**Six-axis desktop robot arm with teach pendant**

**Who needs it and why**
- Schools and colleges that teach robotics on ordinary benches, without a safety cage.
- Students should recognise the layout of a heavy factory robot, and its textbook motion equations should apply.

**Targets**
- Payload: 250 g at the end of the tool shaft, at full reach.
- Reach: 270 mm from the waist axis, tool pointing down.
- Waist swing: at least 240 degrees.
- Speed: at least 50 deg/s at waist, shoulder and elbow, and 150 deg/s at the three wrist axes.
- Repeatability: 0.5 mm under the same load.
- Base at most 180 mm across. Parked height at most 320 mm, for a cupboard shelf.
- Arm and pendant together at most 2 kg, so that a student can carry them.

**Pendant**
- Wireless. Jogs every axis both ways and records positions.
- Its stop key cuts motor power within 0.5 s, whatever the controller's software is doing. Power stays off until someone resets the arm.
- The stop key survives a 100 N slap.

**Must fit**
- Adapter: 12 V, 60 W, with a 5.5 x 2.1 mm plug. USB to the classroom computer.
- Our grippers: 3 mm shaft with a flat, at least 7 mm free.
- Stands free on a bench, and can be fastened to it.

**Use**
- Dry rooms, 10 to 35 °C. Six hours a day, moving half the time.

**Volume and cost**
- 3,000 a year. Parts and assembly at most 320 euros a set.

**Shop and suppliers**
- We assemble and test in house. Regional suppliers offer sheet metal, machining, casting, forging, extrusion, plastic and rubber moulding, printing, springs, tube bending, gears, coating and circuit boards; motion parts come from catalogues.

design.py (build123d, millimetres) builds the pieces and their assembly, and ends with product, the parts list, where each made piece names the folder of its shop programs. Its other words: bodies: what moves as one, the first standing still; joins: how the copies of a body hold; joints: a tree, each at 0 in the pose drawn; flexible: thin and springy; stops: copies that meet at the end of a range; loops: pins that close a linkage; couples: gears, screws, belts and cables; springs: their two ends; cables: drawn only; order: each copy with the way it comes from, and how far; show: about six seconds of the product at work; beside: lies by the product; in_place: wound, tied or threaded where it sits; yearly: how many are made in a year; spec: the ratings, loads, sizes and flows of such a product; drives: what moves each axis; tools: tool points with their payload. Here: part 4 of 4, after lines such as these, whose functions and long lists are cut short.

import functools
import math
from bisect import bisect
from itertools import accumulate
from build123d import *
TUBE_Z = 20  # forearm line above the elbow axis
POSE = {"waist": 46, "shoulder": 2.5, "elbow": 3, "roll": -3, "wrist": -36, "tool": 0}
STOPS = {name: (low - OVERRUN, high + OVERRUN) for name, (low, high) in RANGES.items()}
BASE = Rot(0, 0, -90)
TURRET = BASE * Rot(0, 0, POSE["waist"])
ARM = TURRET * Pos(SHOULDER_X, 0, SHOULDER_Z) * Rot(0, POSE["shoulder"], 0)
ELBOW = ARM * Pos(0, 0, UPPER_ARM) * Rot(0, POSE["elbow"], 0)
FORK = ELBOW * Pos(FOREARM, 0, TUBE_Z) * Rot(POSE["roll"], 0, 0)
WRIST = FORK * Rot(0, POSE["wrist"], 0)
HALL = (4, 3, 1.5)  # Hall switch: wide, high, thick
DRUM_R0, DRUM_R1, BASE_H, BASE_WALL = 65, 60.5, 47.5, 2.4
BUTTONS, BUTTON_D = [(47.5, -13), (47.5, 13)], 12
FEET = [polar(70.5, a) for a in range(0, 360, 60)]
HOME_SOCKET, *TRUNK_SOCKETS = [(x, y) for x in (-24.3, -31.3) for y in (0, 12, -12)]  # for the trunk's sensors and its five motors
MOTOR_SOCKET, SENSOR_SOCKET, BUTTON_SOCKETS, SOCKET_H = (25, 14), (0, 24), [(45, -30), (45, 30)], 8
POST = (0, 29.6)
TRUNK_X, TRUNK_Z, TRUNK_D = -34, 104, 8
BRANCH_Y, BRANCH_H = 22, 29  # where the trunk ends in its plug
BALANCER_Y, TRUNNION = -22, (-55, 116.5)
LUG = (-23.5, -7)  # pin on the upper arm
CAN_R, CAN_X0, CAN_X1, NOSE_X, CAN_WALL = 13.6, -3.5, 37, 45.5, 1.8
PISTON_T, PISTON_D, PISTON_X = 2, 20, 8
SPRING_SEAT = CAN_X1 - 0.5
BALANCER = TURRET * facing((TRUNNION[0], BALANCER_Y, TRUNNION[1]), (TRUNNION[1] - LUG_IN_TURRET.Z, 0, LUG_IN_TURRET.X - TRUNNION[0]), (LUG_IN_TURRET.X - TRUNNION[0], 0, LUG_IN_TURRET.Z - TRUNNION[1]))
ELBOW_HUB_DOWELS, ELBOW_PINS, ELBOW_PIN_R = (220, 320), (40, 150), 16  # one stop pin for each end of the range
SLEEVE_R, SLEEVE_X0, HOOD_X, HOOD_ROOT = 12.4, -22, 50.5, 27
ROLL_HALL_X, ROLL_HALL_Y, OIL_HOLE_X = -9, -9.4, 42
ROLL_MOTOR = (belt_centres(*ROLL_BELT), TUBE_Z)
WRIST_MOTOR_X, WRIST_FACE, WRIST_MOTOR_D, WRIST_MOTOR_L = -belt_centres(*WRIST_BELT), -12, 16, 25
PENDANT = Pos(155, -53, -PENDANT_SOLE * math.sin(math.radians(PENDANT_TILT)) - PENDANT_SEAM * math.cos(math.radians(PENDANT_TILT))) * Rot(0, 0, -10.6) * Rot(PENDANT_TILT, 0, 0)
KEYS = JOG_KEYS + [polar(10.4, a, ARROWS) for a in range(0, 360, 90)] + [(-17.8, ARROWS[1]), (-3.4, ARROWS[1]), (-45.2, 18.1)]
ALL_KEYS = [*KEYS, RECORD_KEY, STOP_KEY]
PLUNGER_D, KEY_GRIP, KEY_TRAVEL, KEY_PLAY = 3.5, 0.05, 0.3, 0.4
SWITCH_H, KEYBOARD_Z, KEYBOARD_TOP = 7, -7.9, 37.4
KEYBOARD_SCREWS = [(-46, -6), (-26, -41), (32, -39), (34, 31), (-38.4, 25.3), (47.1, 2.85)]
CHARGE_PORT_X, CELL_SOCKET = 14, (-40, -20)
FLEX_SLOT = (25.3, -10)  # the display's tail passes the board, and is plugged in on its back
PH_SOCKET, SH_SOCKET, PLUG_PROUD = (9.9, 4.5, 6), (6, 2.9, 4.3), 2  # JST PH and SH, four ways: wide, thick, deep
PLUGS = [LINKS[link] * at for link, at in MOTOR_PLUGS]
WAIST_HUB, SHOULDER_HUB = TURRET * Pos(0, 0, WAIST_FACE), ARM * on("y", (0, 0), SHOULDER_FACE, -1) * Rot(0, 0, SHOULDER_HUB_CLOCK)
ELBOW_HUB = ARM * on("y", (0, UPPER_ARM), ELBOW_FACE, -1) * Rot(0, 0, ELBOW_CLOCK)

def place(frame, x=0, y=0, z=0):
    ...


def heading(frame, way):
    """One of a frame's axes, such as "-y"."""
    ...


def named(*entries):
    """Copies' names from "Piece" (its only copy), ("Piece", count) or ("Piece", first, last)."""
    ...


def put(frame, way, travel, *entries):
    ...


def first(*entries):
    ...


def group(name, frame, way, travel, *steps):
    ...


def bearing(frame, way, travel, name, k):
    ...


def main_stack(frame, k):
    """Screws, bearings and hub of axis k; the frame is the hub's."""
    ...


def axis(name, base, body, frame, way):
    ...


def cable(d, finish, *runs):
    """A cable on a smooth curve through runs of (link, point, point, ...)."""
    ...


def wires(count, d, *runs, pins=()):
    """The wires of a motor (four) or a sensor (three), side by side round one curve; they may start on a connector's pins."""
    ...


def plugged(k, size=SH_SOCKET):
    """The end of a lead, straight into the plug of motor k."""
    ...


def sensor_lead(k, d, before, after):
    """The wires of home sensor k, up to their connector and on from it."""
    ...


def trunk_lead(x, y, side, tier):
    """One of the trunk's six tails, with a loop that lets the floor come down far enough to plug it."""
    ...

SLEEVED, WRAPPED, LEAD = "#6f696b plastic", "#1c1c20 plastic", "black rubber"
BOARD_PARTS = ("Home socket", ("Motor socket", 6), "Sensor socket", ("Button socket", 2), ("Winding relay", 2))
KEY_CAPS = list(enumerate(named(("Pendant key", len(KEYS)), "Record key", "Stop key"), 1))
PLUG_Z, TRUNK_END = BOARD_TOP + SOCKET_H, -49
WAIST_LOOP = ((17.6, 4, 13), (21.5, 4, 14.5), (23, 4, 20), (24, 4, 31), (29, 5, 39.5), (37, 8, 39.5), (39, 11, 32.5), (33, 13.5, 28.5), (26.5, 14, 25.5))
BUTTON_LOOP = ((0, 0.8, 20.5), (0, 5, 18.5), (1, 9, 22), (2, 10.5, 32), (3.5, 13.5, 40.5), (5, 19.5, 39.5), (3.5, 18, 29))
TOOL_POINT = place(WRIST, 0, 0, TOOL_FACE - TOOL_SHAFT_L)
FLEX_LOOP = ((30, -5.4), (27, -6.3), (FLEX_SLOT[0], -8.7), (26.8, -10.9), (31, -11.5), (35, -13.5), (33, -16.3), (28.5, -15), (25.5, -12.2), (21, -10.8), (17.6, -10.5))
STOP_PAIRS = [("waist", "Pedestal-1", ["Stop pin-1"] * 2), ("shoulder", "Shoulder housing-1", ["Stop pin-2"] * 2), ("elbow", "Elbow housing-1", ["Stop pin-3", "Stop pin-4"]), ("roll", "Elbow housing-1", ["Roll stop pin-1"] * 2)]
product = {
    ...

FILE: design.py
    "joints": [
        axis("waist", "base", "turret", TURRET, "+z"),
        axis("shoulder", "turret", "upper arm", ARM, "+y"),
        axis("elbow", "upper arm", "elbow", ELBOW, "+y"),
        axis("roll", "elbow", "forearm", FORK, "+x"),
        axis("wrist", "forearm", "wrist", WRIST, "+y"),
        axis("tool", "wrist", "tool", WRIST, "-z"),
        {"name": "roll motor", "type": "hinge", "on": "elbow", "moves": "roll pinion", "at": place(ELBOW, SLEEVE_X0, *ROLL_MOTOR), "axis": heading(ELBOW, "+x")},
        {"name": "wrist motor", "type": "hinge", "on": "forearm", "moves": "wrist pinion", "at": place(FORK, WRIST_MOTOR_X, WRIST_FACE), "axis": heading(FORK, "+y")},
        {"name": "balancer swing", "type": "hinge", "on": "turret", "moves": "balancer barrel", "at": place(BALANCER), "axis": heading(BALANCER, "+y")},
        {"name": "balancer stroke", "type": "slide", "on": "balancer barrel", "moves": "balancer rod", "at": place(BALANCER, NOSE_X), "axis": heading(BALANCER, "+x")},
        *[{"name": name, "type": "slide", "on": "base", "moves": f"{name} cap", "at": place(BASE, *p, BASE_H), "axis": [0, 0, -1], "range": [0, 1.5]} for name, p in zip(("reset", "power"), BUTTONS)],
        *[{"name": f"key {k}", "type": "slide", "on": "base", "moves": f"key {k}", "at": place(PENDANT, *p, KEYBOARD_Z + 2.5), "axis": heading(PENDANT, "-z"), "range": [0, KEY_TRAVEL]} for k, p in enumerate(ALL_KEYS, 1)],
    ],
    "stops": [{"joint": name, "at": end - POSE[name], "between": [pin, lug]} for name, lug, pins in STOP_PAIRS for end, pin in zip(STOPS[name], pins)],
    "loops": [{"between": ["balancer rod", "upper arm"], "at": place(ARM, LUG[0], BALANCER_Y, LUG[1]), "axis": heading(ARM, "+y")}],
    "couples": [
        {"follows": "roll motor", "drive": "roll", "between": ["Motor pulley-1", "Tube pulley-1"], "belt": "Roll belt-1"},
        {"follows": "wrist motor", "drive": "wrist", "between": ["Motor pulley-2", "Wrist pulley-1"], "belt": "Wrist belt-1"},
    ],
    "springs": [{"copy": "Balancer spring-1", "from": ["balancer rod", place(BALANCER, PISTON_X)], "to": ["balancer barrel", place(BALANCER, SPRING_SEAT)]}],

    # Peak = holding torque x ratio x efficiency. Waist 0.08 x 19 x 0.8; shoulder 0.14 x 50 x 0.7, held to the gearbox's 4.5; elbow 0.03 x 64 x 0.68;
    #   roll 0.009 x 20 x 2 x 0.7; wrist 0.004 x 45 x 1.25 x 0.67; tool 0.003 x 20 x 0.7. Rated is what a stepper keeps of that at speed:
    #   the windings drop 1.5 to 3.6 V of the 12, so that at full speed the waist still gives 1, the shoulder 3.05 and the elbow 0.98 N m.
    "drives": [
        {"joint": "waist", "by": named("Waist motor", "Waist motor shaft"), "rated": 0.9, "peak": 1.2, "speed": 85, "brake": False},
        {"joint": "shoulder", "by": named("Shoulder motor", "Shoulder motor shaft"), "rated": 3, "peak": 4.5, "speed": 60, "brake": False},
        {"joint": "elbow", "by": named("Elbow motor", "Elbow motor shaft"), "rated": 0.9, "peak": 1.3, "speed": 65, "brake": False},
        {"joint": "roll", "by": named("Roll motor", "Roll motor shaft"), "rated": 0.18, "peak": 0.25, "speed": 200, "brake": False},
        {"joint": "wrist", "by": named("Wrist motor", "Wrist motor shaft"), "rated": 0.1, "peak": 0.15, "speed": 200, "brake": False},
        {"joint": "tool", "by": named("Tool motor", "Tool shaft"), "rated": 0.03, "peak": 0.04, "speed": 450, "brake": False},
    ],
    # It stands free on its feet; for the rated load at full reach the flange is screwed to the table.
    "tools": [{"on": "Tool shaft-1", "at": TOOL_POINT, "payload_kg": 0.25}],
    # Rails: 12 V, 5 A from the adapter at the jack, through the fuse. The power button switches the logic: 5 V, 0.5 A for controller, USB bridge, RS485, radio, driver logic and the five Hall switches.
    #   A MOSFET of its own feeds the six TMC2209 drivers (1.4 A each); it conducts only while the logic is on, the stop latch is clear and the stop loop of the expansion socket is closed.
    #   The same signal holds two relays, whose resting contacts short both windings of the shoulder motor and of the elbow motor. It enables the drivers 10 ms later, once those contacts are open.
    # Pendant: 3.7 V cell, 3.3 V 0.6 A regulator. Its stop key switches that regulator off. A link that ends so, or by a flat cell or distance, sets the stop latch after the link's time-out of 0.1 s,
    #   and the drives stay cut until the reset button is pressed. Neither controller's firmware takes part.
    # Driver 1, waist motor 0.6 A: four wires to its motor socket. Home input 1: three wires to the sensor socket. Power and reset buttons: two wires each to the button sockets.
    # Drivers 2 to 6 (1, 0.5, 0.4, 0.3, 0.25 A) and home inputs 2 to 5: 26 wires of 28 AWG in the trunk, which is tied behind the grommet and in the tower. It ends in one plug in the tower, and in six in the base.
    #   Shoulder motor and its sensor: leads from the tower. Elbow and roll motors and their sensors: the first sleeve. Wrist and tool motors and the wrist sensor: the second sleeve, then through the tube.
    #   The branches are 28 or 30 AWG, by their current. They leave the back of the branch connector and are drawn from its side
    # The drivers halve the current at rest. Heat of motors 1 to 6: 4.3, 5.4, 2.8, 1.9, 1.1 and 0.75 W while they move, a quarter of that while they hold.
    # The motors have no brakes or encoders, and there is no fan.
    "cables": [
        cable(TRUNK_D, WRAPPED, ("base", (TRUNK_END, 0, 24.9), (-56, 0, 25.6), (-67, 0, 26.9), (-95, 7, 30), (-124, 24, 34), (-141, 51, 45), (-136, 77, 60), (-112, 87, 74)), ("turret", (-8, 112, 82), (-20, 84, 88), (-32, 56, 99), (TRUNK_X, 35, TRUNK_Z - 0.3), (TRUNK_X, 28, TRUNK_Z), (TRUNK_X, BRANCH_Y, TRUNK_Z))),
        *[trunk_lead(*at, side, tier) for at, side, tier in zip((HOME_SOCKET, *TRUNK_SOCKETS), (1, 1, -1, -1, 1, -1), (2, 1, 1, 2, 0, 0))],
        cable(4.5, SLEEVED, ("turret", (-30.5, 16, 104), (-20, 20.8, 103.5), (-6, 27, 102), (5.5, 29, 101), (17.5, 24, 100.5), (22.5, 12, 100.4), (22, 3, 100.4), (19.8, -7, 99.8), (16.8, -18, 99.5), (16, -31, 106)),
              ("upper arm", (-12, -39, -5), (-6, -37.5, 7), (0, -31.5, 19), (4, -29, 40), (-4, -31, 68), (-7, -32, 88), (-8, -36.5, 102)), ("elbow", (-10, -36.5, 14), (-11, -26, 26))),
        cable(4.5, SLEEVED, ("elbow", (-11, -26, 26), (-9.6, -19.3, 30.6), (-7, -12, 33.5), (-3, 0, 35.5), (-3, 9, 36.5))),
        cable(4.5, WRAPPED, ("turret", (-30.5, 17, 99), (-20, 23.4, 99), (-7, 31, 98.6), (5.5, 34, 98.8), (21.1, 27.6, 99.1), (27.5, 12, 99.3), (27, 3, 99.4), (24.8, -6, 99.4), (22.6, -15, 100.3), (22, -25, 106)),
              ("upper arm", (-5.5, -31, -7), (0, -31, 7), (6, -28, 20), (10, -28, 40))),
        cable(4.5, SLEEVED, ("upper arm", (10, -28, 40), (9, -28.6, 48), (1.5, -31, 68), (-1.5, -32, 88), (-2, -36, 102)), ("elbow", (-3.5, -35.5, 13), (-3.5, -25, 24.5), (0, -12, 32), (3, 0, 35.3), (2, 9, 37))),
        cable(3, WRAPPED, ("elbow", (2, 9, 37), (-6, 14, 39), (-20, 16, 39), (-37, 16, 39), (-49.5, 11.5, 35.5), (-51, 5, 27), (-43, 0.8, 21), (-33, 0, 20)), ("forearm", (-150, 0, 0), (-100, 0, 0), (-46, 0, 0))),
        *[cable(0.8, LEAD, ("base", *[(x, y + pin, z) for x, y, z in (*WAIST_LOOP, (*MOTOR_SOCKET, PLUG_Z))])) for pin in (-3, -1, 1, 3)],
        *wires(3, 0.6, ("base", (*POST, 61.5), (*POST, 56), (0, 23, 48), (0, 21.5, 41), (3, 25, 35), (13, 32, 35), (15, 42, 37), (5, 46, 37), (-1, 38, 33), (0, 27, 28), (*SENSOR_SOCKET, PLUG_Z))),
        *[cable(0.7, LEAD, ("base", (x + 2.5 * s, y, BASE_H - 23), *[(x - back + 2 * s, y + math.copysign(out, y), z) for back, out, z in BUTTON_LOOP], (u + s, v, PLUG_Z))) for (x, y), (u, v) in zip(BUTTONS, BUTTON_SOCKETS) for s in (1, -1)],
        *wires(4, 0.8, ("turret", (-30.5, 14, 109), (-24.5, 16.5, 109), (-19, 22.5, 108.5), (-7, 40, 106.5), (0, 60, 103.5), (4.5, 68.6, 103.4)), plugged(2, PH_SOCKET), pins=[place(TURRET, -30.5, y, 109) for y in (11, 13, 15, 17)]),
        *wires(4, 0.6, ("elbow", (-11, -26, 26), (-18, -19, 14), (-24, -11, 1.5), (-29.5, 0, -6), (-29.5, 7, -9)), plugged(3)),
        *wires(4, 0.6, ("elbow", (-3, 9, 36.5), (-3.8, 13, 36.5), (-6.6, 18, 36.6)), plugged(4)),
        *wires(4, 0.6, ("forearm", (-46, 0, 0), (-42.5, 1.2, 1.6), (-40.2, 5, 3.2), (-39, 10.5, 3.2), (-36, 13.8, 1.2)), plugged(5)),
        *wires(4, 0.5, ("forearm", (-46, 0, 0), (-42, 1, -1.5), (-38.4, 1.6, -3), (-35.6, 3.2, -5.6), (-32.3, 4.5, -8.4), (-28, 4, -9.3), (-22, 2, -6.7), (-17.5, 1, -7), (-17, 0, -12), (-22, 0, -16), (-23, 0, -21), (-18, 0, -21), (-14.5, 0, -13)),
               ("wrist", (-15, 0, -4), (-16.4, 0, 2)), plugged(6)),
        *sensor_lead(2, 0.6, [(-30.5, 12, 90), (-28.4, 10.8, 91.4)], [(-26.6, 11.8, 107.6), (-23.5, 15.3, 108), (-18, 18, 107), (-4, 22, 105), (12, 25, 104.6), (21.5, 23, 104), (24.6, 16, 103.3), (24.8, 7, 103.6), (22, 1.5, 105), (15.5, -0.5, 109),
                                                                     (10, -4, 118), (8.6, -7, 129), (10.5, -8.9, 136.6), (13.2, -9.25, 140.7)]),
        *sensor_lead(3, 0.5, [(-11, -26, 26), (-19, -19.5, 10)], [(-19.5, -16, -16), (-11, -16, -22.5), (1, -16.5, -24), (9.8, -17.7, -20.9)]),
        *sensor_lead(4, 0.5, [(-3, 9, 36.5), (-4.8, 11.6, 35.4), (-8.6, 11.2, 34.1)], [(-10.8, -7.5, 32.2), (-10.8, -11.5, 28.6), (-9.8, -14.2, 24), (-9.2, -13.4, 20.8), (ROLL_HALL_X, ROLL_HALL_Y - HALL[2], TUBE_Z)]),
        *sensor_lead(5, 0.5, [(-46, 0, 0), (-42.3, -0.5, -0.6)], [(-37.4, 14, -2.8), (-32, 14.5, -5), (-24, 14.3, -5.5), (-16, 13.5, -5.6), (-12.6, 12.4, -3.2), (-10, 11.4, -0.5)]),
        cable(0.3, "#b5701e plastic", ("pendant", *[(x, FLEX_SLOT[1], z) for x, z in FLEX_LOOP])),
        *[cable(1, LEAD, ("pendant", (-25.75, y - 3, -15.5), (-28, y - 2.5, -15), (-32, y - 0.5, -13), (CELL_SOCKET[0] + 5.6, y, -12.4))) for y in (CELL_SOCKET[1] + k for k in (-2, 0, 2))],
    ],
    "order": [
        first("Base shell"),
        put(BASE, "-z", 50, ("Pedestal nut", 4)),
        put(BASE, "+z", 35, "Reset button", "Reset button cap"),
        put(BASE, "+z", 35, "Power button", "Power button cap"),
        put(BASE, "-z", 60, ("Button nut", 2)),
        put(BASE, "-x", 20, "Grommet"),
        {"put": ["Cable tie-1"], "in_place": "tied"},
        *group("waist drive", BASE, "+z", 60, first("Pedestal"), put(BASE, "+z", 10, "Home switch"), put(BASE, "-z", 45, "Waist motor", "Waist motor shaft"), main_stack(WAIST_HUB, 1)),
        put(BASE, "+z", 25, ("Pedestal screw", 4)),
        *group("floor", BASE, "-z", 40, first("Bottom plate"), put(BASE, "-z", 12, ("Standoff", 4)), put(BASE, "-z", 10, ("Foot", len(FEET))), put(BASE, "+z", 15, "Controller board"),
               put(BASE, "+z", 10, *BOARD_PARTS), put(BASE, "+z", 15, ("Board screw", 4))),
        put(BASE, "-z", 15, ("Plate screw", 4)),
        *group("turret", TURRET, "+z", 30, first("Turret"), put(TURRET, "-z", 10, "Home magnet"), put(TURRET, "-y", 40, ("Home switch", 2, 2)), put(TURRET, "-y", 40, "Shoulder housing"), put(TURRET, "-y", 40, ("Housing screw", 4)),
               put(TURRET, "+y", 60, "Shoulder motor", "Shoulder motor shaft"), main_stack(SHOULDER_HUB, 2), put(TURRET, "+z", 70, "Balancer yoke"), put(TURRET, "+z", 50, ("Yoke screw", 2))),
        put(TURRET, "+z", 25, ("Washer", 3)),
        put(TURRET, "+z", 25, ("Turret screw", 3)),
        put(TURRET, "+z", 45, "Branch connector"),
        {"put": ["Cable tie-2"], "in_place": "tied"},
        put(TURRET, "+z", 25, "Sensor connector"),
        put(TURRET, "+z", 15, "Tower cap"),
        put(TURRET, "+z", 15, ("Tower cap screw", 2)),
        put(TURRET, "-y", 40, "Turret cover"),
        put(TURRET, "-y", 40, ("Turret cover screw", 2)),
        *group("upper arm", ARM, "-y", 40, first("Upper arm"), put(ARM, "+y", 10, ("Home magnet", 2, 3))),
        put(ARM, "-y", 20, "Shoulder clamp plate"),
        put(ARM, "-y", 30, ("Arm screw", 3)),
        *group("balancer", BALANCER, "-x", 80, first("Balancer barrel"), put(BALANCER, "+x", 50, "Balancer rod"), put(BALANCER, "-x", 50, "Balancer spring"), put(BALANCER, "-x", 20, "Balancer piston"),
               put(BALANCER, "-x", 25, "Piston screw"), put(BALANCER, "-x", 15, "Balancer cap")),
        put(BALANCER, "+y", 6, "Trunnion bush"),
        put(BALANCER, "-y", 6, ("Trunnion bush", 2, 2)),
        put(BALANCER, "+y", 15, "Trunnion screw"),
        put(BALANCER, "-y", 15, ("Trunnion screw", 2, 2)),
        put(ARM, "-y", 20, "Balancer pin"),
        *group("elbow", ELBOW, "+y", 30, first("Elbow housing"), put(ELBOW, "-y", 15, ("Home switch", 3, 4)),
               group("hub 3", ELBOW, "-y", 20, first("Elbow hub"), put(ELBOW, "-y", 10, ("Hub dowel", 5, 6)), put(ELBOW, "+y", 15, "Elbow retainer"), bearing(ELBOW, "+y", 15, "Elbow bearing", 2),
                     put(ELBOW, "+y", 10, "Elbow spacer"), bearing(ELBOW, "+y", 10, "Elbow bearing", 1)),
               put(ELBOW, "-y", 20, ("Retainer screw", 2)), [put(ELBOW_HUB * Rot(0, 0, a), "+x", 10, ("Stop pin", k, k)) for k, a in enumerate(ELBOW_PINS, 3)],
               put(ELBOW, "+y", 50, "Elbow motor", "Elbow motor shaft"), put(ELBOW, "-y", 25, ("Washer", 4, 6)), put(ELBOW, "-y", 25, ("Elbow motor screw", 3)),
               put(ELBOW_HUB, "+x", 25, "Elbow set screw"), put(ELBOW, "+y", 20, "Elbow motor cap"), put(ELBOW, "+y", 25, ("Cap screw", 2))),
        put(ARM, "-y", 20, "Elbow clamp plate"),
        put(ARM, "-y", 30, ("Arm screw", 4, 6)),
        put(ARM, "-y", 20, "Arm cover"),
        put(ARM, "+y", 25, ("Arm cover screw", 2)),
        put(TURRET, "+y", 60, "Motor guard"),
        put(TURRET, "+y", 25, ("Guard screw", 3)),
        put(PLUGS[0], "+z", 8, "Shoulder motor plug"),
        *group("tube", FORK, "+x", 95, first("Forearm tube"), bearing(FORK, "-x", 60, "Tube bearing", 2), put(FORK, "+y", 10, ("Home magnet", 4, 4), "Roll stop pin")),
        bearing(ELBOW, "-x", 20, "Tube bearing", 1),
        put(ELBOW, "+y", 15, ("Sensor connector", 3, 3)),
        put(ELBOW, "-x", 35, "Roll motor cover"),
        *group("roll drive", ELBOW, "-x", 45, first("Roll motor plate"), put(ELBOW, "+x", 20, "Roll motor", "Roll motor shaft"), put(ELBOW, "-x", 15, ("Roll motor screw", 2))),
        put(ELBOW, "-x", 20, ("Roll plate screw", 3)),
        *group("roll belt", ELBOW, "-x", 20, first("Tube pulley", "Motor pulley"), {"put": ["Roll belt-1"], "in_place": "wound"}),  # an endless belt, laid round both pulleys
        put(ELBOW, "-x", 10, "Tube circlip"),
        put(ELBOW, "-x", 20, "Roll belt cover"),
        put(ELBOW, "-x", 20, ("Roll cover screw", 2)),
        *[put(PLUGS[k], "+z", 8, ("Motor plug", k, k)) for k in (1, 2)],
        put(ELBOW, "-x", 15, ("Sensor connector", 2, 2)),
        put(FORK, "+x", 30, "Fork collar"),
        *group("left fork", FORK, "+y", 30, first("Left fork half"), put(FORK, "-y", 20, ("Home switch", 5, 5)), put(FORK, "-y", 20, "Cheek liner"),
               put(FORK, "-y", 20, ("Sensor connector", 4, 4))),
        *group("wrist", FORK, "-y", 40, first("Wrist body"), bearing(FORK, "+y", 20, "Wrist bearing", 1), bearing(FORK, "-y", 20, "Wrist bearing", 2),  # pressed on by their inner rings
               put(WRIST, "+y", 10, ("Home magnet", 5, 5)), put(WRIST, "+z", 35, "Tool motor", "Tool shaft"), put(WRIST, "-z", 15, ("Tool motor screw", 2)), put(PLUGS[4], "+z", 8, ("Motor plug", 4, 4))),
        *group("right fork", FORK, "-y", 45, first("Right fork half"),
               group("wrist drive", FORK, "-y", 35, first("Wrist motor plate"), put(FORK, "+y", 15, "Wrist motor", "Wrist motor shaft"), put(FORK, "-y", 15, ("Wrist motor screw", 2))),
               put(PLUGS[3], "+z", 8, ("Motor plug", 3, 3))),
        put(FORK, "+y", 25, ("Fork screw", 4)),
        *group("wrist belt", FORK, "-y", 15, first("Wrist pulley", ("Motor pulley", 2, 2)), {"put": ["Wrist belt-1"], "in_place": "wound"}),  # an endless belt, laid round both pulleys
        put(FORK, "-y", 15, ("Wrist plate screw", 3)),  # with the belt drawn tight
        put(FORK, "-y", 15, "Wrist belt cover"),
        put(FORK, "-y", 15, ("Wrist cover screw", 3)),
        *group("pendant", BASE, "+z", 30, first("Pendant front shell"), put(PENDANT, "-z", 15, "Pendant display"),
               group("key board", PENDANT, "-z", 15, first("Pendant board"), [put(PENDANT, "+z", 10, ("Key switch", k, k), ("Key switch plunger", k, k)) for k, _ in KEY_CAPS],
                     put(PENDANT, "-z", 10, "Cell socket"), put(PENDANT, "+z", 10, ("Pendant key", len(KEYS)), "Record key", "Stop key")),
               put(PENDANT, "-z", 15, ("Pendant board screw", len(KEYBOARD_SCREWS))),
               group("pendant back", PENDANT, "-z", 20, first("Pendant rear shell"), put(PENDANT, "+z", 20, "Pendant cell")), put(PENDANT, "-z", 40, ("Pendant screw", 4))),
    ],
    "show": [
        {"move": {"waist": -70, "shoulder": 30, "elbow": 5, "wrist": -4.5}, "seconds": 1.3},
        {"move": {"shoulder": 48, "elbow": -3, "wrist": -14.5}, "seconds": 0.6},
        {"move": {"shoulder": 5, "elbow": -20, "wrist": -30, "tool": 180}, "seconds": 0.9},
        {"move": {"waist": 70, "roll": -90, "tool": 360}, "seconds": 1.8},
        {"move": {"shoulder": 42, "elbow": 0, "roll": 3, "wrist": -11.5}, "seconds": 0.9},
        {"move": {"waist": 0, "shoulder": 0, "elbow": 0, "roll": 0, "wrist": 0, "tool": 0}, "seconds": 1.1},
    ],
    "beside": ["Pendant front shell-1", "Pendant rear shell-1"],
    "spec": {"grams": 1800, "volts": 12, "watts": 60},
}
